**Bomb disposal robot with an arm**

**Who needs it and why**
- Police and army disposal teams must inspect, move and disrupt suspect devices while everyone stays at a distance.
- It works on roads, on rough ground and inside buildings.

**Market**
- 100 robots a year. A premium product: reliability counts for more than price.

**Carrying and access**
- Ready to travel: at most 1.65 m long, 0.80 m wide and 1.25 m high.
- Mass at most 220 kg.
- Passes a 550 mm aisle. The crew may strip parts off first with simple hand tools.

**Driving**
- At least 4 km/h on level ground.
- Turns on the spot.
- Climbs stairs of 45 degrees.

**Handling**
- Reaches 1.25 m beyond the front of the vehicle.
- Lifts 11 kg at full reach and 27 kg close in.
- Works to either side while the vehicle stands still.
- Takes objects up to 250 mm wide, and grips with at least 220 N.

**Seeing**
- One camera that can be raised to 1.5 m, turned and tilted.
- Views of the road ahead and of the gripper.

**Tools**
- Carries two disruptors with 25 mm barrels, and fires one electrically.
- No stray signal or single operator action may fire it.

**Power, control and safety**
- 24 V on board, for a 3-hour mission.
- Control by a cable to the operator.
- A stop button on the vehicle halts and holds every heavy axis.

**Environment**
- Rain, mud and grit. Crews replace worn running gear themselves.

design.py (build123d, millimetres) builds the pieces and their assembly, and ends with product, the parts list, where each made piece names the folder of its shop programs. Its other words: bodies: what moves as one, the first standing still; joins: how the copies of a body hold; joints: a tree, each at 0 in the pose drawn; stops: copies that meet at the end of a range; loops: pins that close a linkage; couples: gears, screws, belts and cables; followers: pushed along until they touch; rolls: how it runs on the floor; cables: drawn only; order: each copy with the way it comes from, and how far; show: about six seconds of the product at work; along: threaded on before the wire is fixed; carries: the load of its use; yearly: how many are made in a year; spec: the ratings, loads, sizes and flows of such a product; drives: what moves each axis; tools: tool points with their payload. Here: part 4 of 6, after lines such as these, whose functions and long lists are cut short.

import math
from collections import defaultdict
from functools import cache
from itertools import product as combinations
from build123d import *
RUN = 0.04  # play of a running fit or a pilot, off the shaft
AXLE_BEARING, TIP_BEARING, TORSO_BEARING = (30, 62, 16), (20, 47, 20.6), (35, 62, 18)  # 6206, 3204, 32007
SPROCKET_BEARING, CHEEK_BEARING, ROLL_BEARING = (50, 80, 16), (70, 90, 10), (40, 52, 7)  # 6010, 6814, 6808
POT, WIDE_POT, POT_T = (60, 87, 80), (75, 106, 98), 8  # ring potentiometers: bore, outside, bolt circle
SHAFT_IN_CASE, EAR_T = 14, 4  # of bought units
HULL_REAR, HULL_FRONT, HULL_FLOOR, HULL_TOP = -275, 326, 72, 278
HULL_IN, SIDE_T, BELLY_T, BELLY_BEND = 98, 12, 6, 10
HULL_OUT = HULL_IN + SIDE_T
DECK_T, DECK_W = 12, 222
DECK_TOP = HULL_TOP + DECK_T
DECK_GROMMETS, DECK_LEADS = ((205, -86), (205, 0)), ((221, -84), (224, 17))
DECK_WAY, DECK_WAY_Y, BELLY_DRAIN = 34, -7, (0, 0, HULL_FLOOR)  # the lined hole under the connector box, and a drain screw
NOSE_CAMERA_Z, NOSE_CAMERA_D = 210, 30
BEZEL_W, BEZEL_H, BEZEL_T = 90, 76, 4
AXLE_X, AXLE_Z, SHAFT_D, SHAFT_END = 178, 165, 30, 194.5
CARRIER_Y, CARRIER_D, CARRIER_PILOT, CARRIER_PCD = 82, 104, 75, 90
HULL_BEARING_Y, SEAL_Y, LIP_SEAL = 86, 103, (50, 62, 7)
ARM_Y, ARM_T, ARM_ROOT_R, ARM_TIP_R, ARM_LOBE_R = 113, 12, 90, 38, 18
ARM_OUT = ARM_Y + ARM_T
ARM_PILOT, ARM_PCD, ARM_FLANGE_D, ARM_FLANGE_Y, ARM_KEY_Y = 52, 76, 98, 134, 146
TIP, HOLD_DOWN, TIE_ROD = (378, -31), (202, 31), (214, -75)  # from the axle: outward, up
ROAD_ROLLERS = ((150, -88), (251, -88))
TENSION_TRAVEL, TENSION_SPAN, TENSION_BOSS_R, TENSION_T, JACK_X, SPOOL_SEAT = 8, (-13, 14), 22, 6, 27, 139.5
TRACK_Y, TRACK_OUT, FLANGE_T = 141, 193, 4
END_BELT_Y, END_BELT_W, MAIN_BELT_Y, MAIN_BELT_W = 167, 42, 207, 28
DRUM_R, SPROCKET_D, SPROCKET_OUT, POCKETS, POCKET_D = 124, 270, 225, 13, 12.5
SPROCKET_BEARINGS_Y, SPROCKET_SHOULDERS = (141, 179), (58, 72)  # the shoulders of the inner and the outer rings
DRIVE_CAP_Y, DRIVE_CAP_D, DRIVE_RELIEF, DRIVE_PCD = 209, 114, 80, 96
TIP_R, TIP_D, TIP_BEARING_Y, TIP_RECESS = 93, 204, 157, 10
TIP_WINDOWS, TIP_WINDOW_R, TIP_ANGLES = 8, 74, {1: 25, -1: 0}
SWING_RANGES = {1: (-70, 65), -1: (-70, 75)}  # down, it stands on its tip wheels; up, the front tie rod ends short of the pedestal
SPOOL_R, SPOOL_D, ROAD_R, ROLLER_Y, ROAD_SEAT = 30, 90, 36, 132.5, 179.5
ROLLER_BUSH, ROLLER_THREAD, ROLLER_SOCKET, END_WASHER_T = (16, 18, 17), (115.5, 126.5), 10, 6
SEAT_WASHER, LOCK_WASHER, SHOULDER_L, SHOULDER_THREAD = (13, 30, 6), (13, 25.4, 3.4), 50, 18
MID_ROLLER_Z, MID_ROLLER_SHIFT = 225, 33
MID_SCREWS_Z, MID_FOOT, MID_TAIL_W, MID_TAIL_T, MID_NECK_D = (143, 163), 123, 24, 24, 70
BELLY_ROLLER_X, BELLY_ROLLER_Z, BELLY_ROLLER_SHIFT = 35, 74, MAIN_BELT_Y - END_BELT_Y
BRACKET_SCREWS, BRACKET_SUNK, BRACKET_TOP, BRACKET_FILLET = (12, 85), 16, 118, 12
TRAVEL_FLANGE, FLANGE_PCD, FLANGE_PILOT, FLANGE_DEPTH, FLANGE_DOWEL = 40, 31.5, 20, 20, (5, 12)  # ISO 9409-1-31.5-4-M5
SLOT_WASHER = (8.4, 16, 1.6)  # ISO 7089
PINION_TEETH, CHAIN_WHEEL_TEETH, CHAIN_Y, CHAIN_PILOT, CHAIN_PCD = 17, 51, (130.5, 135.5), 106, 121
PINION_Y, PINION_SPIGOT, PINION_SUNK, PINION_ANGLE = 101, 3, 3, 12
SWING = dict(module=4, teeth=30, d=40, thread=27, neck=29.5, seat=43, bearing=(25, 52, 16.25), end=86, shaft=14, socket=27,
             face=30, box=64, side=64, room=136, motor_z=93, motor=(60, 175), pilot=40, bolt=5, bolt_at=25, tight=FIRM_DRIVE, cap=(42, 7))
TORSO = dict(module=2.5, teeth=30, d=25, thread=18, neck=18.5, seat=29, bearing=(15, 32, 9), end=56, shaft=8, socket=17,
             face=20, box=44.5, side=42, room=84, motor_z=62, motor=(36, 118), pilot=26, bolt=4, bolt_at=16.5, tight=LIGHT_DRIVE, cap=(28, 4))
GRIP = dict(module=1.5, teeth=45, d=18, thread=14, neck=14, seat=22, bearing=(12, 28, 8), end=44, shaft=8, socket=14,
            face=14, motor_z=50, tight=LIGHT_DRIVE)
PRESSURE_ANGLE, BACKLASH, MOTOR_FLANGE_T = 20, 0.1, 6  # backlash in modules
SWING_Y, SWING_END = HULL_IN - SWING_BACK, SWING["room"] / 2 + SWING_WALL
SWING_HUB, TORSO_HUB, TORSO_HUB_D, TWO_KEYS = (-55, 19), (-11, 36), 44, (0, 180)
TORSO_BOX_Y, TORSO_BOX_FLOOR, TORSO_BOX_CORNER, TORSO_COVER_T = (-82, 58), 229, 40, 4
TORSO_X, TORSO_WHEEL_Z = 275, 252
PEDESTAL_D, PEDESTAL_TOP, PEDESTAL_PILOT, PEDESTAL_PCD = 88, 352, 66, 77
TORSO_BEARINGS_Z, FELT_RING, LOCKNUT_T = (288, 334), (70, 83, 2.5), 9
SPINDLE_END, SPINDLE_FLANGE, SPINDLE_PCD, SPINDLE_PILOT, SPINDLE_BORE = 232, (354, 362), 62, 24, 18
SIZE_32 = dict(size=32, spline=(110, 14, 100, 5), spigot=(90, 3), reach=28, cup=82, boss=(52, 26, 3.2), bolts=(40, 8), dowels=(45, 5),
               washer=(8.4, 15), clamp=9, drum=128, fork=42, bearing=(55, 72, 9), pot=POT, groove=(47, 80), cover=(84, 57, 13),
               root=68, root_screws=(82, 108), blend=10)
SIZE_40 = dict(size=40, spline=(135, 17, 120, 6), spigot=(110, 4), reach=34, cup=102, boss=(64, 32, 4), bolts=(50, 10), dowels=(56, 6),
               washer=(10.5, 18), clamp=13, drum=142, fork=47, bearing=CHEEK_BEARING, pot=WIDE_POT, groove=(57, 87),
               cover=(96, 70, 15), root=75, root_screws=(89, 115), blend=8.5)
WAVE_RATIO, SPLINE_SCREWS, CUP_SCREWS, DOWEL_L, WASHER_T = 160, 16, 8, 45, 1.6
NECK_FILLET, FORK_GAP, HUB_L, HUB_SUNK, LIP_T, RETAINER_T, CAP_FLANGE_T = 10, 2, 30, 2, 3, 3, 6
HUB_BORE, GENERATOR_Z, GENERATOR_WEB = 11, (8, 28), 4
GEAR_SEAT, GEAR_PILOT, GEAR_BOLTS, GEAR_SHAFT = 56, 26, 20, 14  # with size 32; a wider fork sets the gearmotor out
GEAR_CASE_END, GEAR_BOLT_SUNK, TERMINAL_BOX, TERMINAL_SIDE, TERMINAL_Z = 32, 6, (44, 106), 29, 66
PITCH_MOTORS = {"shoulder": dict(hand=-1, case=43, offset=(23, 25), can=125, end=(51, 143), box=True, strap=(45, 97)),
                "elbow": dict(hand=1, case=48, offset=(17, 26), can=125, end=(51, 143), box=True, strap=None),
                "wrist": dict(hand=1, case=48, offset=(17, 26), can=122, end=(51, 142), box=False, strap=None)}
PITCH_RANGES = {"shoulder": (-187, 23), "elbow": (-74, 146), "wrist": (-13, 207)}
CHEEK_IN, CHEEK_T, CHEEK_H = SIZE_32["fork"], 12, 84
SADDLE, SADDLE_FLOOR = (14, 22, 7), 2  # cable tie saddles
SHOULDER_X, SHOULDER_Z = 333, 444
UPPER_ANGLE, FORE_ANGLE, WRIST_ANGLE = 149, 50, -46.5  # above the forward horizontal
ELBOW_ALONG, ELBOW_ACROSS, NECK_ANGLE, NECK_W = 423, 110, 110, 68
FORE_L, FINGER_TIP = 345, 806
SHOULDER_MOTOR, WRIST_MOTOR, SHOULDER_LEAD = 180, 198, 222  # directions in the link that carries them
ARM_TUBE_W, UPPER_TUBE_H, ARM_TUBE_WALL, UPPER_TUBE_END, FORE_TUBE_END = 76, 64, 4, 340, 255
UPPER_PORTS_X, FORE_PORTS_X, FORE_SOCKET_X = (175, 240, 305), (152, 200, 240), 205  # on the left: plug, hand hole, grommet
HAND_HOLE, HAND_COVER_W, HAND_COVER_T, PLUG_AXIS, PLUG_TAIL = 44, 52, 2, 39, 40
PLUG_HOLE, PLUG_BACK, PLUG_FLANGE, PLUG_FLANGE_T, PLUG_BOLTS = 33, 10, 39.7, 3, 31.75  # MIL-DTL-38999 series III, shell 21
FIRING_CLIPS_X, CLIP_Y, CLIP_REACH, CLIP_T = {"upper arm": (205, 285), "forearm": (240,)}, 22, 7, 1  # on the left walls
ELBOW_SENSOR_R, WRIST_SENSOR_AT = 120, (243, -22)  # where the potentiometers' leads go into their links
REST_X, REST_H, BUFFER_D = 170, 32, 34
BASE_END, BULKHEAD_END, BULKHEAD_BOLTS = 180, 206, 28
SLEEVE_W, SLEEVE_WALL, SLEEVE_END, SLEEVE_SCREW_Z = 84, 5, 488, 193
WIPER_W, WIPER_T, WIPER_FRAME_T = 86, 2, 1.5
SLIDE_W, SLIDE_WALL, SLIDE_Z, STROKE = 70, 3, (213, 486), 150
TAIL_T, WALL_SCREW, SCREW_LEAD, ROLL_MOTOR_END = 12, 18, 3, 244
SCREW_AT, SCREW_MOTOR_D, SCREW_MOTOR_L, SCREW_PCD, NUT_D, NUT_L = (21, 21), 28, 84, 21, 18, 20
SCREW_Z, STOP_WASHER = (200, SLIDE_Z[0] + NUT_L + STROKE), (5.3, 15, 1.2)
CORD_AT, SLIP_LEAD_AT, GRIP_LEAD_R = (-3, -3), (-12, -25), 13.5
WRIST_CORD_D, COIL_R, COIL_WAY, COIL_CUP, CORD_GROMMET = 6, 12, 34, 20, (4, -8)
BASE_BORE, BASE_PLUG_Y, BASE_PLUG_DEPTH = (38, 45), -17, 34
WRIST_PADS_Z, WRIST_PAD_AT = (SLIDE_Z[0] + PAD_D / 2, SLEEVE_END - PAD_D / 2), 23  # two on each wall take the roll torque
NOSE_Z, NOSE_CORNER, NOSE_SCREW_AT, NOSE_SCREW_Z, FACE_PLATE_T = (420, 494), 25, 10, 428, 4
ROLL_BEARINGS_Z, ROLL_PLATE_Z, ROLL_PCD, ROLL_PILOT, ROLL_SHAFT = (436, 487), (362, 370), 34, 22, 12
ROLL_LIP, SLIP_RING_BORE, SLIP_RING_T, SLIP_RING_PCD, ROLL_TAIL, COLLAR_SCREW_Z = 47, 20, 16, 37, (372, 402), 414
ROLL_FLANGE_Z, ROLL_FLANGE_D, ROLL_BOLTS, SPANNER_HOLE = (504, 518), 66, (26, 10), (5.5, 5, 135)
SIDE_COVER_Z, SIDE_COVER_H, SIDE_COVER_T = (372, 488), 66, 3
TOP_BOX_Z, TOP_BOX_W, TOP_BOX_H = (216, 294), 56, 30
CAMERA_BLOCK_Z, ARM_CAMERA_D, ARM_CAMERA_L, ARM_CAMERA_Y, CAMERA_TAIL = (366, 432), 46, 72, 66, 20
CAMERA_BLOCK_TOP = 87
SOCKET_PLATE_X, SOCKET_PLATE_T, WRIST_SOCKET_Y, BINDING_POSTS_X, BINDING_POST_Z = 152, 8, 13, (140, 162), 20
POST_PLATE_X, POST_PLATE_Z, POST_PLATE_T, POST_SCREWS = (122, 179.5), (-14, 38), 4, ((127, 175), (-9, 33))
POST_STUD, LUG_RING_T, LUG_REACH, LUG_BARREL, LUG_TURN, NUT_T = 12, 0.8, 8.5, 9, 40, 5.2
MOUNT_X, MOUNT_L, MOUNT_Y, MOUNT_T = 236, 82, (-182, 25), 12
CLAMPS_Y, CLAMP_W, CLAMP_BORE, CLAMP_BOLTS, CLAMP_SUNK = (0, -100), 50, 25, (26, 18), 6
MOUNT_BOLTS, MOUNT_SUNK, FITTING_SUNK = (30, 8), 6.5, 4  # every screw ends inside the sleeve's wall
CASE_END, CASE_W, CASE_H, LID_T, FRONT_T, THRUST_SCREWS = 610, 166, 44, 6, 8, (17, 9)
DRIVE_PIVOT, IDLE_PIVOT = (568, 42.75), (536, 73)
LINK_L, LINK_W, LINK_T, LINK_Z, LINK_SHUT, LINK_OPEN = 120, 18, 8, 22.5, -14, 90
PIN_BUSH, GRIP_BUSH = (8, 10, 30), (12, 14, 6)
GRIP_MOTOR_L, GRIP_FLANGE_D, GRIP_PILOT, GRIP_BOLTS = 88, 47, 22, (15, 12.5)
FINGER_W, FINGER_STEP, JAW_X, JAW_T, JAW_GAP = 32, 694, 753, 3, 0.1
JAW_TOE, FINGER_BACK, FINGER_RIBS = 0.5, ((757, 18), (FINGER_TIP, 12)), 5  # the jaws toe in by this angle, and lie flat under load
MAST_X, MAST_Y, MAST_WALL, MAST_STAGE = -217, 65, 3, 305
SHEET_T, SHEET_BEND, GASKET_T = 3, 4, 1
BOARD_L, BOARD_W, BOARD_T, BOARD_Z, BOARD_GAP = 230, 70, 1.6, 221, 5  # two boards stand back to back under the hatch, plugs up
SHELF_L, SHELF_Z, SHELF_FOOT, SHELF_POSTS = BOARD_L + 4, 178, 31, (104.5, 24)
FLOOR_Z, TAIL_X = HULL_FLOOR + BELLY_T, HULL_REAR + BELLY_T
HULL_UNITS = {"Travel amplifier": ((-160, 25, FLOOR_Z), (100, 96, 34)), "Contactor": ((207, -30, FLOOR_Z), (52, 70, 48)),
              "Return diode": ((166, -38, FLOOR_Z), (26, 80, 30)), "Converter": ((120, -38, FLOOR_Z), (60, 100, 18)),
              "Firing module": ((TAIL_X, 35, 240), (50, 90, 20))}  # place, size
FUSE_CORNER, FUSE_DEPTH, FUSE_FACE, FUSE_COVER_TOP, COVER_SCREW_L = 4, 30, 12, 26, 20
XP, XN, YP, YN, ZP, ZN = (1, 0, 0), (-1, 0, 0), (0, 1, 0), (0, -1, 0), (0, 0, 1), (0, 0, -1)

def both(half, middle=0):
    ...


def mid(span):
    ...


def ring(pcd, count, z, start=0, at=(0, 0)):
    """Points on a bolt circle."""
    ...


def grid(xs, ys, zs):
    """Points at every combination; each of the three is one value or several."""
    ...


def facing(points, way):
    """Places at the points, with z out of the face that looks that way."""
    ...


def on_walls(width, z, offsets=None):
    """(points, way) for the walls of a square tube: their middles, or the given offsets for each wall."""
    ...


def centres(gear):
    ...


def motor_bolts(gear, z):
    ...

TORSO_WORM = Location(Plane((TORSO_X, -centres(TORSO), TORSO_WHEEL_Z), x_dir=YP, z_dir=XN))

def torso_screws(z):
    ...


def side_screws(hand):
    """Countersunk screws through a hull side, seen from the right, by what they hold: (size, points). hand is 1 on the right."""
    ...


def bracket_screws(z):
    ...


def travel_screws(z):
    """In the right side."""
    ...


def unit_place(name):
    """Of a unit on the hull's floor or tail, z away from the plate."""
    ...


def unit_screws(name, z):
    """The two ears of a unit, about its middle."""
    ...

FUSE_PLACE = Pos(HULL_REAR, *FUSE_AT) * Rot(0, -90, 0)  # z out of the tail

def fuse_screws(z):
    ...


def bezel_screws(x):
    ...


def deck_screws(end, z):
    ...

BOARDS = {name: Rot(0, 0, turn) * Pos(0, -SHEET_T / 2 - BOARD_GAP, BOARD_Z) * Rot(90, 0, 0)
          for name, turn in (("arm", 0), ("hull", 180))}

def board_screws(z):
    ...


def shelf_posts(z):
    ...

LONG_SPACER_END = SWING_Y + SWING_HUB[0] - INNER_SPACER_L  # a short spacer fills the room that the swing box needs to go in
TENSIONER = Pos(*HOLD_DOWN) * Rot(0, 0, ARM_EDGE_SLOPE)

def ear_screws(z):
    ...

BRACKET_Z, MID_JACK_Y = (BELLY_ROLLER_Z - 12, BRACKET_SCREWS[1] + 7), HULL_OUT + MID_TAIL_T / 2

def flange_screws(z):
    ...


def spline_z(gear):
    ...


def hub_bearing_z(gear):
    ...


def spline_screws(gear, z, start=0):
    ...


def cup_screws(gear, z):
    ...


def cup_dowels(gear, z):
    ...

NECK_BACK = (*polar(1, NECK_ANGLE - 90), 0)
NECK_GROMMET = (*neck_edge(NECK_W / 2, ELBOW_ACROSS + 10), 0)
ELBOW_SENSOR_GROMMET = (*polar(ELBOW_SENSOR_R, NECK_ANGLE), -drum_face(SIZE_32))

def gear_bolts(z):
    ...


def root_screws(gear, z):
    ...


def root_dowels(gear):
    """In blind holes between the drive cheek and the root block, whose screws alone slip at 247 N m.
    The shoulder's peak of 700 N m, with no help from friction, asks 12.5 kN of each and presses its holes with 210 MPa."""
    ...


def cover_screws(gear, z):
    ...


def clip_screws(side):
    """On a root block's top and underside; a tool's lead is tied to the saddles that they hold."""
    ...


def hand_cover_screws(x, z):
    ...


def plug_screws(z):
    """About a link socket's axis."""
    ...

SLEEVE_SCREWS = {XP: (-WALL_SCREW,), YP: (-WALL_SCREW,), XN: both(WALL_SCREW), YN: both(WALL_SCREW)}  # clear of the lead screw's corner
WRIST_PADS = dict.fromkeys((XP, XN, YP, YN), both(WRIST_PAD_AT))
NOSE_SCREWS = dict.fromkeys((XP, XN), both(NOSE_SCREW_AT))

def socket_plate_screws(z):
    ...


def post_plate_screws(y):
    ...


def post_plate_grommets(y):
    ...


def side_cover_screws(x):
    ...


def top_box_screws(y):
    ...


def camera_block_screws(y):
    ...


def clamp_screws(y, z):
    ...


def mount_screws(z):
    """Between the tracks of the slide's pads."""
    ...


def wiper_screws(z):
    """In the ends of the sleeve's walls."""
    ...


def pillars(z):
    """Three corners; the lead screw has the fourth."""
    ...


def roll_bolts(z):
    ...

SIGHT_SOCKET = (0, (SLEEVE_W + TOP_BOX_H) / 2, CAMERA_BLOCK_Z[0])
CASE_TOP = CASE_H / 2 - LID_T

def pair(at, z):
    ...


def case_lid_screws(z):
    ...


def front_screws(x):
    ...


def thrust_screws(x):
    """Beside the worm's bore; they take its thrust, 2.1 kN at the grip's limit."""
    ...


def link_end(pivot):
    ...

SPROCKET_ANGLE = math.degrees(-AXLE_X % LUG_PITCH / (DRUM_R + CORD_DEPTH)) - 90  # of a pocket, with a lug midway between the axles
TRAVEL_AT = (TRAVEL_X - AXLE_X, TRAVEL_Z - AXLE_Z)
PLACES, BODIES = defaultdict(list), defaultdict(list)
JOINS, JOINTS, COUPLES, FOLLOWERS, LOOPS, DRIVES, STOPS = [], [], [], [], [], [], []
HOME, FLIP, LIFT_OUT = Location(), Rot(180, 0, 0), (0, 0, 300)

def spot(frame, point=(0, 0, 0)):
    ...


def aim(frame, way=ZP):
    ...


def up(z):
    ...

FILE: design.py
class Bench:
    """The steps that build one group. A way is given in the place's own coordinates; with short, the piece goes so far, and leaves by then."""

    def __init__(self, body):
        self.body, self.steps = body, []

    def copy(self, piece, place, body=None):
        PLACES[piece].append(place)
        BODIES[body or self.body].append(name := f"{piece}-{len(PLACES[piece])}")
        return name

    def step(self, names, place, way, short=None, then=LIFT_OUT, travel=250, **words):
        move = {"path": [[short * v for v in aim(place, way)],
                         list(then)]} if short else {"from": aim(place, way), "travel": travel} if way else {}
        self.steps.append({"put": names, **move, **words})
        return names

    def put(self, piece, place=HOME, way=ZP, *joins, body=None, **how):
        """One copy; joins are (kind, copy)."""
        name = self.step([self.copy(piece, place, body)], place, way, **how)[0]
        JOINS.extend([name, other, kind] for kind, other in joins)
        return name

    def unit(self, place, way, *parts, **how):
        """The parts of a bought unit, each (piece, body) or (piece, body, offset), in one step."""
        return self.step([self.copy(piece, place * (offset[0] if offset else HOME), body) for piece, body, *offset in parts],
                         place, way, **how)

    def bearing(self, kind, place, way, inner, outer, **how):
        """inner and outer are (body, the copy that the ring is pressed on or in, if it is)."""
        rings = self.unit(place, way, (f"{kind} inner ring", inner[0]), (f"{kind} outer ring", outer[0]), **how)
        JOINS.extend([name, seat, "press"] for name, (_, seat) in zip(rings, (inner, outer)) if seat)
        return rings

    def several(self, piece, frame, points, way, *joins, body=None):
        """Screws and the like, each with its z out of the face that looks that way."""
        travel = int(piece.split("x")[-1]) + 10 if " screw M" in piece else 50
        names = self.step([self.copy(piece, frame * place, body) for place in facing(points, way)], frame, way, travel=travel)
        JOINS.extend([name, other, kind] for name in names for kind, other in joins)
        return names

    def take(self, name, group, place, way, **how):
        self.steps.append({"group": name, "steps": group.steps})
        self.step(["@" + name], place, way, **how)


def joint(name, on, moves, frame, way=ZP, span=None, kind="hinge"):
    JOINTS.append({"name": name, "type": kind, "on": on, "moves": moves, "at": spot(frame), "axis": aim(frame, way),
                   **({"range": list(span)} if span else {})})


def couple(follows, driver, between, **how):
    COUPLES.append({"follows": follows, "drive": driver, "between": list(between), **how})


def drive(name, by, rated, peak, speed, **how):
    """peak is where the drive's own channel limits the current. The grip and the lead screws lock themselves."""
    DRIVES.append({"joint": name, "by": list(by), "rated": rated, "peak": peak, "speed": speed, **how})


# The rear running gear is the front one turned about z. end is 1 at the front; side 1 is left, looking out of that end.
ENDS = {1: "front", -1: "rear"}
SIDE_VIEW = Rot(90, 0, 0)  # x forward, y up, z to the right
ALONG = Rot(0, 90, 0)  # in a link: z along it, x to the left
HULL_SIDES = {hand: SIDE_VIEW * up(hand * (HULL_IN + SIDE_T / 2)) for hand in (1, -1)}
SHOULDER = Pos(SHOULDER_X, 0, SHOULDER_Z) * SIDE_VIEW
UPPER_ARM = SHOULDER * Rot(0, 0, UPPER_ANGLE)
ELBOW = UPPER_ARM * Pos(ELBOW_ALONG, -ELBOW_ACROSS)
FOREARM = ELBOW * Rot(0, 0, FORE_ANGLE - UPPER_ANGLE)
WRIST_JOINT = FOREARM * Pos(FORE_L, 0)
WRIST = WRIST_JOINT * Rot(0, 0, WRIST_ANGLE - FORE_ANGLE)
BARREL, HAND = WRIST * ALONG, WRIST * Rot(-90, 0, 0)
MAST = Pos(MAST_X, MAST_Y)
SWING_KEYWAY = Rot(0, 0, 90)  # a cross shaft's keys stand upright, in line with the tooth in mesh
GRIP_WORM = HAND * Location(Plane((DRIVE_PIVOT[0], 0, 0), x_dir=YN, z_dir=XN))


def end_of(end):
    return Rot(0, 0, 90 - 90 * end) * Pos(AXLE_X, 0, AXLE_Z)


def axle(end, side, at=(0, 0)):
    """z outward along an axle of that corner."""
    return end_of(end) * Pos(at[0], 0, at[1]) * Rot(-90 * side, 0, 0)


def upright(end, side, y):
    """The side view of that corner, at a station."""
    return end_of(end) * Pos(0, side * y, 0) * SIDE_VIEW


def side_view(end):
    """Of the hull's side that carries this end's chain."""
    return Rot(0, 0, 90 - 90 * end) * SIDE_VIEW


def corner(end, side):
    return f"{ENDS[end]} {'left' if end * side > 0 else 'right'}"


def swing_worm(end):
    return end_of(end) * Location(Plane((0, SWING_Y, centres(SWING)), x_dir=ZN, z_dir=XN))


def screw_through_side(main, hand, what, long):
    size, points = side_screws(hand)[what]
    main.several(f"Flat screw M{size}x{long}", HULL_SIDES[hand], points, (0, 0, hand))


def fit_grommets(bench, cable_d, frame, points, way, wall):
    bench.several(f"Grommet {cable_d}", frame, points, way, ("press", wall))  # a rubber lip grips behind the wall


def fit_far_bearing(box, kind, gear, frame, name):
    """It goes into the bore before the wheel's teeth stand in its way."""
    screw = f"{kind} worm-{len(PLACES[f'{kind} worm']) + 1}"
    box.bearing(f"{kind} worm bearing", frame * up(-gear["seat"] - gear["bearing"][2]), ZP, (f"{name} worm", screw), ("hull", None))


def fit_worm(box, kind, gear, frame, name, bolt):
    """The worm is screwed in along its wheel; adapter and gearmotor shut the bore. The box is greased for life."""
    body = f"{name} worm"
    screw = box.put(f"{kind} worm", frame, body=body, lead=math.pi * gear["module"], at=spot(frame))
    box.bearing(f"{kind} worm bearing", frame * up(gear["seat"]), ZP, (body, screw), ("hull", None))
    box.put(f"{kind} adapter", frame)
    motor = box.unit(frame, ZP, (f"{kind} motor", "hull"), (f"{kind} motor shaft", body))
    box.several(bolt, frame, motor_bolts(gear, gear["motor_z"] + MOTOR_FLANGE_T), ZP)
    joint(body, "hull", body, frame)
    return screw, motor


def fit_hull(main):
    belly = main.put("Belly")
    main.put("Right hull side", HULL_SIDES[1], ZP, ("weld", belly))  # TIG fillets, inside
    main.put("Left hull side", HULL_SIDES[-1], ZN, ("weld", belly))
    for name in HULL_UNITS:
        main.put(name, unit_place(name))
        main.several("Cap screw M4x10", unit_place(name), unit_screws(name, EAR_T), ZP)
    main.put("Fuse block", FUSE_PLACE)
    main.several("Cap screw M4x10", FUSE_PLACE, fuse_screws(EAR_T), ZP)
    main.put("Fuse cover", FUSE_PLACE)
    main.put("Thumb screw", FUSE_PLACE * up(FUSE_COVER_TOP))
    main.several("Button screw M6x8", HOME, [BELLY_DRAIN], ZN)
    bezel = main.put("Bezel", HOME, XP)
    main.several("Button screw M4x10", HOME, bezel_screws(HULL_FRONT + BEZEL_T), XP)
    main.several("Drive camera", HOME, [(HULL_FRONT + BEZEL_T + 4, 0, NOSE_CAMERA_Z)], XP, ("glue", bezel))  # with sealant


def fit_travel_motor(main, end):
    name, frame = f"{corner(end, -1)} pinion", axle(end, -1, TRAVEL_AT) * Rot(0, 0, PINION_ANGLE)
    motor = main.unit(frame, ZN, ("Travel motor", "hull", Rot(0, 0, -PINION_ANGLE)), ("Travel shaft", name),
                      short=PINION_Y - HULL_IN + 1.5)
    main.several("Slot washer", side_view(end), travel_screws(HULL_OUT), ZP)
    main.several("Cap screw M8x25", side_view(end), travel_screws(HULL_OUT + SLOT_WASHER[2]), ZP)  # they hold 6 kN; the chain pulls 1.8
    group = Bench(name)
    pinion = group.put("Chain pinion", frame)
    group.several("Pinion dowel", frame, ring(FLANGE_PCD, 1, PINION_Y), ZN, ("press", pinion))
    main.take(name, group, frame, ZP)
    main.several("Cap screw M5x40", frame, flange_screws(CHAIN_Y[1] - PINION_SUNK), ZP, body=name)
    joint(name, "hull", name, frame * up(HULL_IN), (0, 0, -end))
    # 2.4 N m x 16 x 3 at 90 % gives 104, and 3700 rpm the top speed. Stairs of 45 degrees take 97 N m a side, turning on the spot 65 to 90.
    drive(f"{corner(end, -1)} wheel", motor, 100, 140, 460, brake=True)
    return pinion


def fit_cross_shaft(main, end):
    arms, swing, frame, far = f"{ENDS[end]} arms", f"{ENDS[end]} swing", axle(end, 1), axle(end, -1)
    group, face = Bench("hull"), far * up(CARRIER_Y) * FLIP
    carriers = {-1: group.put("Bearing carrier", far)}
    _, rotor = group.unit(face, ZP, ("Potentiometer", "hull"), ("Potentiometer rotor", arms))
    group.several("Cap screw M3x16", face, ring(POT[2], 4, POT_T), ZP)
    main.take(f"{corner(end, -1)} carrier", group, far, ZN, short=SIDE_T + 2)
    main.put("Long spacer", frame, ZP, ("glue", rotor), body=arms, short=20)

    box = Bench("hull")
    case = box.put("Swing box", swing_worm(end))
    fit_far_bearing(box, "Swing", SWING, swing_worm(end), swing)
    wheel = box.put("Swing wheel", frame * up(SWING_Y) * SWING_KEYWAY, body=arms)
    box.put("Swing seal", frame * up(SWING_Y - SWING["side"] / 2), ZN, ("press", case))
    screw, motor = fit_worm(box, "Swing", SWING, swing_worm(end), swing, "Cap screw M5x45")
    box.put("Swing cap", swing_worm(end) * up(-SWING_END), ZN, ("press", case))
    carriers[1] = box.put("Swing carrier", frame)
    main.take(f"{swing} drive", box, frame, ZN, short=SIDE_T + 2)
    screw_through_side(main, -end, "swing", 25)
    for hand in HULL_SIDES:
        screw_through_side(main, hand, f"{ENDS[end]} carrier", 25)

    main.put("Inner spacer", frame * up(LONG_SPACER_END), YN, body=arms)
    group = Bench(arms)
    group.put("Cross shaft", frame * SWING_KEYWAY)
    for angle in TWO_KEYS:
        group.put("Swing key", frame * up(SWING_Y + mid(SWING_HUB)) * SWING_KEYWAY * Rot(0, 0, angle), XP)
    main.take(f"{ENDS[end]} cross shaft", group, frame, ZP)
    main.put("Wheel spacer", frame * up(SWING_Y + SWING_HUB[1]), body=arms)
    for side in (1, -1):
        seat = axle(end, side)
        main.bearing("Axle bearing", seat * up(HULL_BEARING_Y), ZP, (arms, None), ("hull", carriers[side]))
        for angle in TWO_KEYS:
            main.put("Hub key", seat * up(ARM_KEY_Y) * SWING_KEYWAY * Rot(0, 0, angle), XP, body=arms, short=6,
                     then=aim(seat, (0, 0, 120)))
        main.put("Lip seal", seat * up(SEAL_Y), ZP, ("press", carriers[side]))  # seals are drawn as fitted, without oversize and lip
    joint(swing, "hull", arms, frame, ZN, SWING_RANGES[end])
    couple(f"{swing} worm", swing, (screw, wheel), ratio=-SWING["teeth"])
    # 0.64 N m x 120 at 85 % x 30 at 35 % gives 685. Standing on the tip wheels takes 428 N m, and 565 with 27 kg in the gripper.
    drive(swing, motor, 600, 720, 5, brake=True)


def fit_swing_arm(main, end, side):
    seat, tip = axle(end, side), axle(end, side, TIP)
    group = Bench(f"{ENDS[end]} arms")
    group.put("Swing arm", upright(end, side, ARM_Y + ARM_T / 2))
    group.put("Arm hub", seat * SWING_KEYWAY)
    group.several("Flat screw M8x20", seat * SWING_KEYWAY, ring(ARM_PCD, 6, ARM_FLANGE_Y), ZP)
    group.put("Tip axle", tip)
    group.put("End washer", tip * up(ARM_Y) * FLIP)
    group.several("Flat screw M8x20", tip, [(0, 0, ARM_Y - END_WASHER_T)], ZN)
    main.take(f"{corner(end, side)} arm", group, seat, ZP)


def fit_roller(main, piece, name, on, frame):
    spool = piece in ("Hold down roller", "Middle roller")
    seats = (TRACK_Y, TRACK_OUT) if spool else (ROLLER_Y, ROAD_SEAT)
    group = Bench(name)
    roller = group.put(piece, frame)
    group.put("Roller bush", frame * up(seats[1]), ZP, ("press", roller))
    group.put("Roller bush", frame * up(seats[0]) * FLIP, ZP, ("press", roller))
    if spool:
        group.put("Roller bolt", frame, body=on)
    else:
        group.put("Shoulder screw", frame * up(ARM_OUT + SEAT_WASHER[2]), body=on)
        group.put("Seat washer", frame * up(ARM_OUT), ZN, body=on)
    main.take(name, group, frame, ZP)
    joint(name, on, name, frame * up(END_BELT_Y))
    return name, roller


def fit_track(main, end, side):
    """Sprocket, tip wheel, rollers and belt of one corner."""
    name, arms = corner(end, side), f"{ENDS[end]} arms"
    wheel, idler, leftward = f"{name} wheel", f"{name} tip wheel", (0, 0, end * side)
    hub, tip = axle(end, side) * Rot(0, 0, -SPROCKET_ANGLE * side), axle(end, side, TIP)
    group = Bench(wheel)
    sprocket, chain_wheel = group.put("Sprocket", hub), None
    if side < 0:
        chain_wheel = group.put("Chain wheel", hub, ZN)
        group.several("Flat screw M5x16", hub, ring(CHAIN_PCD, 6, CHAIN_Y[0]), ZN)
    between = hub * up(SPROCKET_BEARINGS_Y[0] + SPROCKET_BEARING[2])
    group.bearing("Sprocket bearing", hub * up(SPROCKET_BEARINGS_Y[0]), ZP, (arms, None), (wheel, sprocket))
    group.put("Outer spacer", between)
    group.put("Sprocket spacer", between, body=arms)
    group.bearing("Sprocket bearing", hub * up(SPROCKET_BEARINGS_Y[1]), ZP, (arms, None), (wheel, sprocket))
    main.take(f"{name} sprocket", group, hub, ZP)
    washer = hub * up(SPROCKET_BEARINGS_Y[1] + SPROCKET_BEARING[2])
    main.put("Hub washer", washer, body=arms)
    main.several("Flat screw M8x20", washer, [(0, 0, END_WASHER_T)], ZP, body=arms)
    main.put("Drive cap", hub, body=wheel)
    main.several("Flat screw M6x30", hub, ring(DRIVE_PCD, 6, SPROCKET_OUT, 30), ZP, body=wheel)
    joint(wheel, "hull", wheel, hub * up(END_BELT_Y), leftward)

    group = Bench(idler)
    tip_wheel = group.put("Tip wheel", tip * Rot(0, 0, TIP_ANGLES[end]))
    group.bearing("Tip bearing", tip * up(TIP_BEARING_Y), ZP, (arms, None), (idler, tip_wheel))
    main.take(idler, group, tip, ZP)
    washer = tip * up(TIP_BEARING_Y + TIP_BEARING[2])
    main.put("Tip washer", washer, body=arms)
    main.several("Cap screw M8x16", washer, [(0, 0, 2)], ZP, body=arms)
    main.put("Hub cap", tip, ZP, ("press", tip_wheel), body=idler)
    joint(idler, arms, idler, tip * up(END_BELT_Y), leftward)

    rollers = [fit_roller(main, "Road roller", f"{name} {which} roller", arms, axle(end, side, at))
               for which, at in zip(("inner", "outer"), ROAD_ROLLERS)]
    tensioner = upright(end, side, ARM_OUT) * TENSIONER * Rot(0, 90 + 90 * side, 0)
    main.put("Tension block", tensioner, body=arms)
    fit_roller(main, "Hold down roller", f"{name} hold-down", arms, axle(end, side, HOLD_DOWN))
    # Belts are endless and go on before their hold-down rollers; a chain is closed by its link. Both stand as wound
    track = main.put("End belt", upright(end, side, END_BELT_Y), None, body=arms, in_place="wound")
    main.several("Cap screw M5x45", tensioner, grid(both(JACK_X), TENSION_SPAN[1], -ARM_T / 2), YP, body=arms)
    main.several("Cap screw M6x16", tensioner, ear_screws(TENSION_T), ZP, body=arms)
    for body, roller in [(idler, tip_wheel), *rollers]:
        couple(body, wheel, (roller, sprocket), belt=track)
    return sprocket, chain_wheel


def fit_roller_bracket(main, end):
    main.put("Roller bracket", side_view(end))
    main.several("Cap screw M10x50", side_view(end), bracket_screws(ARM_OUT + BELLY_ROLLER_SHIFT - BRACKET_SUNK), ZP)
    main.put("Mid block", side_view(end))


def fit_running_gear(main):
    pinions = {end: fit_travel_motor(main, end) for end in ENDS}
    for end in ENDS:
        fit_cross_shaft(main, end)
        fit_roller_bracket(main, end)
    fit_boards(main)
    sprockets = {}
    for end in ENDS:
        for side in (1, -1):
            fit_swing_arm(main, end, side)
        main.put("Tie rod", axle(end, 1, TIE_ROD), XP, body=f"{ENDS[end]} arms", short=80)
        for side in (1, -1):
            main.several("Cap screw M10x30", axle(end, side, TIE_ROD), [(0, 0, ARM_OUT)], ZP, body=f"{ENDS[end]} arms")
            sprockets[end, side], chain_wheel = fit_track(main, end, side)
        chain = main.put("Chain", upright(end, -1, mid(CHAIN_Y)), None, in_place="wound")
        couple(f"{corner(end, -1)} pinion", f"{corner(end, -1)} wheel", (pinions[end], chain_wheel), belt=chain)
    for end in ENDS:
        name, view = f"{corner(end, -1).split()[1]} middle", side_view(end)
        rollers = [fit_roller(main, "Belly roller", f"{name} {ENDS[way]} roller", "hull",
                              view * Pos(way * end * BELLY_ROLLER_X, BELLY_ROLLER_Z, BELLY_ROLLER_SHIFT))
                   for way in ENDS]
        fit_roller(main, "Middle roller", f"{name} hold-down", "hull", view * Pos(0, MID_ROLLER_Z, MID_ROLLER_SHIFT))
        track = main.put("Main belt", upright(end, -1, MAIN_BELT_Y) * Pos(-AXLE_X, 0), None, in_place="wound")
        main.several("Cap screw M6x70", view, [(0, BRACKET_Z[0], MID_JACK_Y)], YN)
        main.several("Cap screw M8x35", view, grid(0, MID_SCREWS_Z, HULL_OUT + MID_TAIL_T), ZP)
        for body, roller in [(f"{corner(-end, 1)} wheel", sprockets[-end, 1]), *rollers]:
            couple(body, f"{corner(end, -1)} wheel", (roller, sprockets[end, -1]), belt=track)


def fit_boards(main):
    main.several("Shelf post", HOME, shelf_posts(FLOOR_Z), ZP)
    group = Bench("hull")
    group.put("Board shelf")
    for place in BOARDS.values():
        group.several("Board spacer", place, board_screws(-BOARD_GAP), ZP)
        group.put("Driver board", place)
        group.several("Cap screw M3x10", place, board_screws(BOARD_T), ZP)
    main.take("boards", group, HOME, ZP)
    for at in shelf_posts(SHELF_Z + SHEET_T):
        main.put("Cap screw M6x12", Pos(*at))


def fit_front_deck(main):
    """The torso and its whole drive are built on their plate."""
    axis = Pos(TORSO_X, 0)
    deck, keyed = Bench("hull"), axis * Rot(0, 0, -90)
    plate = deck.put("Front deck")
    pedestal = deck.put("Pedestal", axis)
    deck.several("Cap screw M6x25", axis, ring(PEDESTAL_PCD, 8, HULL_TOP, 22.5), ZN)
    for z, way in ((DECK_TOP, ZP), (HULL_TOP, ZN)):
        fit_grommets(deck, 8, HOME, [(*at, z) for at in DECK_GROMMETS], way, plate)
    fit_grommets(deck, 3, HOME, [(*at, DECK_TOP) for at in DECK_LEADS], ZP, plate)
    for z, way in zip(TORSO_BEARINGS_Z, (ZN, ZP)):
        deck.bearing("Torso bearing", axis * up(z), way, ("torso", "Torso spindle-1"), ("hull", pedestal))
    deck.put("Felt ring", axis * up(PEDESTAL_TOP), ZP, ("glue", pedestal))
    torso = Bench("torso")
    spindle = torso.put("Torso spindle", keyed)
    torso.put("Spindle seal", axis * up(SPINDLE_FLANGE[1]), ZP, ("press", spindle))
    torso.put("Shoulder housing", SHOULDER, YP)
    torso.several("Flat screw M8x20", keyed, ring(SPINDLE_PCD, 6, SPINDLE_FLANGE[0], 90), ZN)
    deck.take("torso", torso, axis, ZP)
    deck.put("Torso key", keyed * up(TORSO_WHEEL_Z + mid(TORSO_HUB)), XP, body="torso", short=6, then=(0, 0, -80))
    box = Bench("hull")
    case = box.put("Torso box")
    fit_far_bearing(box, "Torso", TORSO, TORSO_WORM, "torso")
    deck.take("torso box", box, HOME, ZN)
    wheel = deck.put("Torso wheel", keyed * up(TORSO_WHEEL_Z), ZN, body="torso")
    deck.put("Locknut", axis * up(TORSO_WHEEL_Z + TORSO_HUB[0]), ZN, body="torso")
    cover = Bench("hull")
    cover.put("Spindle felt", axis * up(TORSO_BOX_FLOOR), ZP, ("glue", cover.put("Torso cover")))
    deck.take("torso cover", cover, HOME, ZN)
    deck.several("Cap screw M6x60", HOME, torso_screws(TORSO_BOX_FLOOR - TORSO_COVER_T), ZN)
    screw, motor = fit_worm(deck, "Torso", TORSO, TORSO_WORM, "torso", "Cap screw M4x35")
    deck.put("Torso cap", TORSO_WORM * up(-TORSO["box"]), ZN, ("press", case))
    main.take("front deck", deck, HOME, ZP)
    main.several("Cap screw M5x16", HOME, deck_screws(1, DECK_TOP - DECK_T / 2), ZP)
    joint("torso", "hull", "torso", axis * up(DECK_TOP), ZP, (-90, 90))
    couple("torso worm", "torso", (screw, wheel), ratio=TORSO["teeth"])
    drive("torso", motor, 90, 150, 10, brake=True)  # 0.19 N m x 60 at 80 % x 30 at 35 %


def fit_pitch_joint(main, name, gear, housing, link, on, beam, motor_angle, lead_way):
    """Fills the drum that lies at housing, and hangs the beam on it by two cheeks."""
    title, rotor, moves, size = name.capitalize(), f"{name} input", beam.body, gear["size"]
    case, motor, outside = f"{title} housing-1", housing * Rot(0, 0, motor_angle), gear["fork"] + CHEEK_T
    sensor, set_out = housing * Rot(0, 0, lead_way + 45) * up(hub_bearing_z(gear)[1]), up(gear["fork"] - CHEEK_IN)
    bearing, pot, spline_screw, cup_screw = {32: ("Hub bearing", "Potentiometer", "M5x30", "M8x55"),
                                             40: ("Cheek bearing", "Wide potentiometer", "M6x35", "M10x60")}[size]
    main.bearing(bearing, housing * up(hub_bearing_z(gear)[0]), ZP, (moves, None), (on, case))
    main.put(f"Bearing retainer {size}", sensor, body=on)
    hub = main.put(f"Output hub {size}", link, body=moves)
    _, wiper = main.unit(sensor * up(RETAINER_T), ZP, (pot, on), (f"{pot} rotor", moves))
    JOINS.append([wiper, hub, "glue"])
    main.several("Cap screw M3x20", sensor, ring(gear["pot"][2], 4, RETAINER_T + POT_T), ZP, body=on)
    _, cup = main.unit(motor, ZP, (f"Circular spline {size}", on), (f"Flexspline {size}", moves, motor.inverse() * link))
    main.put(f"Clamp ring {size}", link, body=moves)
    main.put(f"Hub spacer {size}", link, ZN, body=moves)
    fork = Bench(moves)
    fork.several("Root dowel", link, root_dowels(gear), ZP, ("press", fork.put(f"Drive cheek {size}", link)))
    main.take(f"{name} drive cheek", fork, link, ZN)
    main.several(f"Cup dowel {size}", link, cup_dowels(gear, -outside), ZN, ("press", hub), body=moves)
    main.several(f"Cup washer {size}", link, cup_screws(gear, -outside), ZN, body=moves)
    main.several(f"Cap screw {cup_screw}", link, cup_screws(gear, -outside - WASHER_T), ZN, body=moves)
    generator = main.put(f"Wave generator {size}", motor * set_out, body=rotor)
    cap, face = Bench(on), spline_z(gear)[1]
    cap.put(f"Drum cap {size}", motor)
    cap.put(f"O ring {size}", motor * up(face + CAP_FLANGE_T / 2))
    main.take(f"{name} cap", cap, motor, ZP)
    main.several(f"Cap screw {spline_screw}", motor, spline_screws(gear, face + CAP_FLANGE_T), ZP, body=on)
    main.take(f"{name} beam", beam, link, ZP)
    main.several("Flat screw M8x25", link, root_screws(gear, -outside), ZN, body=moves)
    fork = Bench(moves)
    plate = fork.put(f"Bearing cheek {size}", link)
    fork.bearing("Cheek bearing", link * up(gear["fork"]), ZN, (on, None), (moves, plate))
    main.take(f"{name} cheek", fork, link, ZP)
    main.several("Flat screw M8x25", link, root_screws(gear, outside), ZP, body=moves)
    gears, _, shaft = main.unit(motor * set_out, ZP, (f"{title} gear case", on), (f"{title} motor", on), (f"{title} motor shaft", rotor))
    clamped = PITCH_MOTORS[name]["case"] - GEAR_BOLT_SUNK
    main.several(f"Cap screw M5x{clamped + 13}", motor * set_out, gear_bolts(GEAR_SEAT + clamped), ZP, body=on)
    main.put("Cap screw M5x12", motor * set_out * up(GENERATOR_Z[0]) * FLIP, body=rotor, travel=90)
    cover = link * FLIP * up(outside)
    main.put(f"Joint cover {size}", cover, body=moves)
    main.several("Flat screw M4x25", cover, cover_screws(gear, gear["cover"][2]), ZP, body=moves)
    joint(name, on, moves, housing, ZP, PITCH_RANGES[name])
    joint(rotor, on, rotor, housing * set_out * up(GEAR_SEAT))
    couple(rotor, name, (generator, cup), ratio=-WAVE_RATIO, unit=True)
    return gears, shaft


LINK_PLUGS = {"upper arm": UPPER_ARM * Pos(UPPER_PORTS_X[0], 0, -ARM_TUBE_W / 2) * FLIP,
              "forearm": FOREARM * Pos(FORE_PORTS_X[0], 0, -ARM_TUBE_W / 2) * FLIP,
              "wrist": WRIST * Pos(SOCKET_PLATE_X, BASE_PLUG_Y, -CHEEK_IN) * FLIP}
POST_LUGS = [WRIST * Pos(x, SLEEVE_W / 2, BINDING_POST_Z) * Rot(90, 0, 0) * Rot(0, 0, turn - 90)
             for x, turn in zip(BINDING_POSTS_X, (LUG_TURN, -LUG_TURN))]


def fit_link_ports(link, frame, tube, ports, cable_d):
    """Each link has its own length of harness, which is spliced under the cover."""
    cover = frame * ALONG * Pos(ARM_TUBE_W / 2, 0, ports[1])
    fit_grommets(link, cable_d, frame, [(ports[2], 0, -ARM_TUBE_W / 2)], ZN, tube)
    link.put("Hand cover", cover, XP)
    link.several("Button screw M3x6", cover, hand_cover_screws(HAND_COVER_T, 0), XP)
    for x in FIRING_CLIPS_X[link.body]:
        place = frame * Pos(x, CLIP_Y, -ARM_TUBE_W / 2) * Rot(0, 180, 0)
        link.put("Cable clip", place)
        link.several("Button screw M3x6", place, [(0, 0, CLIP_T)], ZP)
    for side in (-1, 1):
        for place in (frame * Pos(*at) * Rot(-90 * side, 0, 0) for at in clip_screws(side)):
            link.put("Tie saddle", place)
            link.several("Button screw M5x10", place, [(0, 0, SADDLE_FLOOR)], ZP)

def fit_binding_posts(main):
    """Posts, lugs and grommets are made up on their plate, which then shuts the pocket."""
    group, top = Bench("wrist"), SLEEVE_W / 2 + POST_PLATE_T
    fit_grommets(group, 4, WRIST, post_plate_grommets(top), YP, group.put("Terminal plate", WRIST))
    group.several("Binding post", WRIST, grid(BINDING_POSTS_X, top, BINDING_POST_Z), YP)
    for place in POST_LUGS:
        group.put("Ring lug", place)
        group.put("Nut M6", place * up(LUG_RING_T))
    main.take("binding posts", group, WRIST, YP)
    main.several("Button screw M3x10", WRIST, post_plate_screws(top), YP, body="wrist")


def fit_arm(main):
    link = Bench("upper arm")  # TIG welded in a jig
    base = link.put("Root block 40", UPPER_ARM)
    tube = link.put("Upper arm tube", UPPER_ARM * ALONG, ZP, ("weld", base))
    housing = link.put("Elbow housing", ELBOW, XP, ("weld", tube))
    link.several("Rest post", UPPER_ARM, [(REST_X, -UPPER_TUBE_H / 2, 0)], YN, ("weld", tube))
    link.several("Buffer", UPPER_ARM, [(REST_X, -UPPER_TUBE_H / 2 - REST_H, 0)], YN)
    fit_link_ports(link, UPPER_ARM, tube, UPPER_PORTS_X, 9)
    fit_grommets(link, 6, ELBOW, [NECK_GROMMET], NECK_BACK, housing)
    fit_grommets(link, 3, ELBOW, [ELBOW_SENSOR_GROMMET], ZN, housing)
    # 11 kg at full reach take 445 N m. The elbow's motor on a slower worm gives 0.38 N m x 22 x 160 at 40 %, which is 535;
    # size 40 bears 586 as a mean and 841 as a repeated peak, and the hub's screws slip at 1000 before the dowels help.
    shoulder = fit_pitch_joint(main, "shoulder", SIZE_40, SHOULDER, UPPER_ARM, "torso", link, SHOULDER_MOTOR, SHOULDER_LEAD)
    drive("shoulder", shoulder, 520, 700, 5, brake=True)

    link = Bench("forearm")
    base = link.put("Root block 32", FOREARM)
    tube = link.put("Forearm tube", FOREARM * ALONG, ZP, ("weld", base))
    link.put("Wrist housing", WRIST_JOINT, XP, ("weld", tube))
    fit_link_ports(link, FOREARM, tube, FORE_PORTS_X, 8)
    fit_grommets(link, 6, FOREARM, [(FORE_SOCKET_X, 0, ARM_TUBE_W / 2)], ZP, tube)
    fit_grommets(link, 3, FOREARM, [(*WRIST_SENSOR_AT, -ARM_TUBE_W / 2)], ZN, tube)
    drive("elbow", fit_pitch_joint(main, "elbow", SIZE_32, ELBOW, FOREARM, "upper arm", link, NECK_ANGLE, NECK_ANGLE), 281, 484,
          10, brake=True)

    link = Bench("wrist")
    link.put("Wrist base", WRIST)
    drive("wrist", fit_pitch_joint(main, "wrist", SIZE_32, WRIST_JOINT, WRIST, "forearm", link, WRIST_MOTOR, 180), 190, 380,
          12, brake=True)
    for body, place in LINK_PLUGS.items():
        main.put("Link socket", place, body=body)
        main.several("Button screw M3x8", place, plug_screws(PLUG_FLANGE_T), ZP, body=body)
        main.put("Link plug", place, body=body)
    main.put("Socket plate", WRIST, body="wrist")
    main.several("Flat screw M3x16", WRIST, socket_plate_screws(CHEEK_IN + SOCKET_PLATE_T), ZP, body="wrist")
    main.several("Socket", WRIST, [(SOCKET_PLATE_X, WRIST_SOCKET_Y, CHEEK_IN + SOCKET_PLATE_T)], ZP, body="wrist")
    fit_binding_posts(main)


def fit_pads(bench, tube, frame, width, z, offsets=None, inward=False):
    """Pads on each wall, on the face of that width. Their shims are picked to suit the tubes."""
    how = {"short": 4, "then": aim(frame, (0, 0, 60))} if inward else {}
    seats = [frame * place * (FLIP if inward else HOME) for points, way in on_walls(width, z, offsets) for place in facing(points, way)]
    for seat in seats:
        bench.put("Pad shim", seat, **how)
    return [bench.put("Slide pad", seat, ZP, ("press", tube), **how) for seat in seats][0]


def screw_walls(bench, piece, frame, width, z, offsets=None, body=None):
    for points, way in on_walls(width, z, offsets):
        bench.several(piece, frame, points, way, body=body)


def fit_extension(main):
    spindle = BARREL * Pos(*SCREW_AT)
    group = Bench("wrist")
    fit_grommets(group, WRIST_CORD_D, BARREL, [(*CORD_GROMMET, BASE_END)], ZN, group.put("Bulkhead", BARREL))
    motor = group.unit(spindle, ZN, ("Extension motor", "wrist"), ("Lead screw", "lead screw"))
    group.several("Cap screw M3x12", spindle, ring(SCREW_PCD, 4, BULKHEAD_END, 45), ZP)
    main.take("bulkhead", group, BARREL, ZP)
    main.several("Cap screw M6x35", BARREL, ring(2 * BULKHEAD_BOLTS, 4, BULKHEAD_END), ZP, body="wrist")
    group = Bench("slide")
    group.put("Tail plate", BARREL)
    nut = group.put("Lead nut", spindle)
    tube = group.put("Slide tube", BARREL)
    screw_walls(group, "Flat screw M4x10", BARREL, SLIDE_W, SLIDE_Z[0] + TAIL_T / 2)
    fit_pads(group, tube, BARREL, SLIDE_W, WRIST_PADS_Z[0], WRIST_PADS)
    main.take("slide", group, BARREL, ZP)
    stop = main.put("Stop washer", spindle * up(SCREW_Z[1]), body="lead screw")
    main.put("Cap screw M5x12", spindle * up(SCREW_Z[1] + STOP_WASHER[2]), body="lead screw")
    group = Bench("wrist")
    fit_pads(group, group.put("Wrist sleeve", BARREL), BARREL, SLEEVE_W - 2 * SLEEVE_WALL, WRIST_PADS_Z[1], WRIST_PADS, inward=True)
    main.take("sleeve", group, BARREL, ZP)
    screw_walls(main, "Flat screw M6x12", BARREL, SLEEVE_W, SLEEVE_SCREW_Z, SLEEVE_SCREWS, "wrist")
    main.put("Wiper", BARREL * up(SLEEVE_END), body="wrist")
    main.put("Wiper frame", BARREL * up(SLEEVE_END + WIPER_T), body="wrist")
    main.several("Button screw M3x8", BARREL, wiper_screws(SLEEVE_END + WIPER_T + WIPER_FRAME_T), ZP, body="wrist")
    joint("extension", "wrist", "slide", BARREL * up(SLIDE_Z[0]), ZP, (0, STROKE), "slide")
    joint("lead screw", "wrist", "lead screw", spindle * up(SCREW_Z[0]))
    couple("lead screw", "extension", (motor[1], nut), ratio=-360 / SCREW_LEAD, unit=True)
    STOPS.append({"joint": "extension", "at": STROKE, "between": [nut, stop]})
    drive("extension", motor, 700, 1000, 15)  # drawing 27 kg in from full stroke takes 600 N


def build_gripper():
    hand, width = Bench("hand"), GRIP["bearing"][2]
    sides = {"left": HAND, "right": HAND * FLIP}
    case = hand.put("Gripper case", HAND)
    hand.several("Grip bush", HAND, pair(DRIVE_PIVOT, -CASE_H / 2), ZP, ("press", case))
    hand.several("Pin bush", HAND, pair(IDLE_PIVOT, -PIN_BUSH[2] / 2), ZP, ("press", case))
    hand.bearing("Grip worm bearing", GRIP_WORM * up(GRIP["seat"]), ZN, ("grip worm", "Grip worm-1"), ("hand", None))
    wheels = {}
    for (side, frame), key_way in zip(sides.items(), (0, 180)):  # an odd number of teeth: half a turn is half a pitch
        group, pivot = Bench(f"{side} drive links"), frame * Pos(*DRIVE_PIVOT) * Rot(0, 0, LINK_SHUT + key_way)
        group.put("Grip shaft", pivot)
        group.put("Grip key", pivot, XP)
        wheels[side] = group.put("Grip wheel", pivot)
        hand.take(f"{side} grip wheel", group, HAND, ZP)
    screw = hand.put("Grip worm", GRIP_WORM, ZN, body="grip worm", lead=math.pi * GRIP["module"], at=spot(GRIP_WORM))
    hand.bearing("Grip worm bearing", GRIP_WORM * up(-GRIP["seat"] - width), ZN, ("grip worm", screw), ("hand", None))
    hand.put("Thrust ring", GRIP_WORM * FLIP * up(GRIP["seat"] + width))
    hand.put("Gripper front", HAND * Pos(CASE_END, 0), XP)
    hand.several("Flat screw M3x16", HAND, front_screws(CASE_END + FRONT_T), XP)
    hand.several("Flat screw M4x16", HAND, thrust_screws(CASE_END + FRONT_T), XP)
    lid = hand.put("Gripper lid", HAND)
    hand.several("Grip bush", HAND, pair(DRIVE_PIVOT, CASE_TOP), ZP, ("press", lid))
    hand.several("Flat screw M3x12", HAND, case_lid_screws(CASE_H / 2), ZP)
    motor = hand.unit(GRIP_WORM, ZP, ("Grip motor", "hand"), ("Grip motor shaft", "grip worm"))
    hand.several("Flat screw M3x8", GRIP_WORM, grid(both(GRIP_BOLTS[0]), both(GRIP_BOLTS[1]), GRIP["motor_z"] + 3), ZP)
    hand.put("Roll spindle", BARREL, ZN)
    hand.several("Cap screw M5x25", BARREL, roll_bolts(ROLL_FLANGE_Z[0]), ZN)
    for side, frame in sides.items():
        driven, idle, finger = f"{side} drive links", f"{side} idle links", f"{side} finger"
        ends = [link_end(DRIVE_PIVOT), link_end(IDLE_PIVOT)]
        group = Bench(finger)
        jaw = group.put("Finger", frame)
        group.several("Pin bush", frame, [(*at, -PIN_BUSH[2] / 2) for at in ends], ZP, ("press", jaw))
        toed = frame * Pos(FINGER_TIP, JAW_T + JAW_GAP) * Rot(0, 0, -JAW_TOE)
        group.put("Jaw pad", toed * Pos((JAW_X - FINGER_TIP) / 2, 0) * SIDE_VIEW, ZP, ("glue", jaw))
        for at, body in zip(ends, (driven, idle)):
            group.put("Link pin", frame * Pos(*at), body=body)
        hand.put("Link pin", frame * Pos(*IDLE_PIVOT), body=idle)
        for face in (FLIP, HOME):
            bars = [(piece, frame * Pos(*pivot) * Rot(0, 0, LINK_SHUT) * face * up(LINK_Z), body)
                    for piece, pivot, body in (("Drive link", DRIVE_PIVOT, driven), ("Idle link", IDLE_PIVOT, idle))]
            for piece, place, body in bars:
                hand.put(piece, place, body=body)
            if face is FLIP:
                hand.take(finger, group, frame, ZP)
            for _, place, body in bars:
                hand.several("Flat screw M4x12", place, grid((0, LINK_L), 0, LINK_T), ZP, body=body)
        opening = (0, LINK_OPEN - LINK_SHUT)
        joint("grip" if side == "left" else driven, "hand", driven, frame * Pos(*DRIVE_PIVOT), ZP, opening)
        joint(idle, "hand", idle, frame * Pos(*IDLE_PIVOT))
        joint(finger, driven, finger, frame * Pos(*ends[0]))
        LOOPS.append({"between": [idle, finger], "at": spot(frame * Pos(*ends[1])), "axis": aim(frame)})
    joint("grip worm", "hand", "grip worm", GRIP_WORM)
    couple("grip worm", "grip", (screw, wheels["left"]), ratio=GRIP["teeth"])
    couple("right drive links", "grip worm", (wheels["right"], screw), ratio=1 / GRIP["teeth"])
    drive("grip", motor, 65, 70, 8)
    return hand


def fit_roll(main):
    """The roll cartridge takes the gripper, and slides into the wrist as one."""
    joint("wrist roll", "slide", "hand", BARREL * up(NOSE_Z[1]))
    group = Bench("slide")
    group.put("Nose block", BARREL)
    group.bearing("Roll bearing", BARREL * up(ROLL_BEARINGS_Z[0]), ZP, ("hand", "Roll spindle-1"), ("slide", None))
    group.put("Roll spacer", BARREL * up(ROLL_BEARINGS_Z[0] + ROLL_BEARING[2]))
    group.bearing("Roll bearing", BARREL * up(ROLL_BEARINGS_Z[1]), ZP, ("hand", "Roll spindle-1"), ("slide", None))
    group.put("Face plate", BARREL * up(NOSE_Z[1]))
    group.several("Flat screw M4x12", BARREL, grid(both(NOSE_CORNER), both(NOSE_CORNER), NOSE_Z[1] + FACE_PLATE_T), ZP)
    group.take("gripper", build_gripper(), BARREL, ZP)
    group.put("Spindle collar", BARREL, ZN, body="hand")
    screw_walls(group, "Set screw M5x6", BARREL, ROLL_BEARING[0] + 12, COLLAR_SCREW_Z, {XP: (0,), YP: (0,)}, "hand")
    plate, face = Bench("slide"), BARREL * up(ROLL_PLATE_Z[1])
    wall = plate.put("Roll motor plate", BARREL)
    for z, way in zip(ROLL_PLATE_Z, (ZN, ZP)):
        fit_grommets(plate, 3, BARREL, [(*SLIP_LEAD_AT, z)], way, wall)
    motor = plate.unit(BARREL, ZN, ("Roll motor", "slide"), ("Roll motor shaft", "hand"))
    plate.several("Flat screw M4x16", face, ring(ROLL_PCD, 4, 0), ZP)
    plate.unit(face, ZP, ("Slip ring", "slide"), ("Slip ring rotor", "hand"))
    plate.several("Cap screw M3x20", face, ring(SLIP_RING_PCD, 2, SLIP_RING_T, 135), ZP)
    group.several("Pillar", BARREL, pillars(NOSE_Z[0]), ZN)
    group.take("roll motor", plate, BARREL, ZN)
    group.several("Cap screw M4x70", BARREL, pillars(ROLL_PLATE_Z[0]), ZN)
    main.take("roll cartridge", group, BARREL, ZP)
    screw_walls(main, "Flat screw M4x10", BARREL, SLIDE_W, NOSE_SCREW_Z, NOSE_SCREWS, "slide")
    drive("wrist roll", motor, 20, 30, 48, brake=True)


def fit_wrist_fittings(main):
    half = SLEEVE_W / 2
    for turn in (0, 180):
        place = BARREL * Rot(0, 0, turn) * Pos(half, 0)
        main.put("Side cover", place, XP, body="wrist")
        main.several("Flat screw M3x8", place, side_cover_screws(SIDE_COVER_T), XP, body="wrist")
    group = Bench("wrist")
    group.put("Top box", BARREL)
    for z, way in zip(TOP_BOX_Z, (ZN, ZP)):
        group.several("Socket", BARREL, [(0, half + TOP_BOX_H / 2, z)], way)
    main.take("top box", group, BARREL, YP)
    main.several("Cap screw M4x30", BARREL, top_box_screws(half + TOP_BOX_H - FITTING_SUNK), YP, body="wrist")
    group = Bench("wrist")
    group.put("Camera block", BARREL)
    group.put("Arm camera", BARREL * Pos(0, ARM_CAMERA_Y, CAMERA_BLOCK_Z[1]))
    group.several("Set screw M5x8", BARREL, [(0, ARM_CAMERA_Y + (CAMERA_TAIL - RUN) / 2 + 8, CAMERA_BLOCK_Z[1] - 7)], YP)
    group.several("Socket", BARREL, [SIGHT_SOCKET], ZN)
    main.take("arm camera", group, BARREL, YP)
    main.several("Cap screw M4x45", BARREL, camera_block_screws(CAMERA_BLOCK_TOP - FITTING_SUNK), YP, body="wrist")
    main.put("Tool mount", WRIST, body="wrist")
    main.several("Cap screw M6x10", WRIST, mount_screws(half + MOUNT_T - MOUNT_SUNK), ZP, body="wrist")
    main.several("Mount knob", WRIST, [(MOUNT_X, mid(CLAMPS_Y), half + MOUNT_T)], ZP, body="wrist")
    for y in CLAMPS_Y:
        place = WRIST * Pos(0, y, half + MOUNT_T)
        main.put("Tool clamp", place, body="wrist")
        main.several("Cap screw M5x55", place, clamp_screws(0, CLAMP_W - CLAMP_SUNK), ZP, body="wrist")
        main.several("Set screw M8x12", place, [(MOUNT_X, 0, CLAMP_W)], ZP, body="wrist")
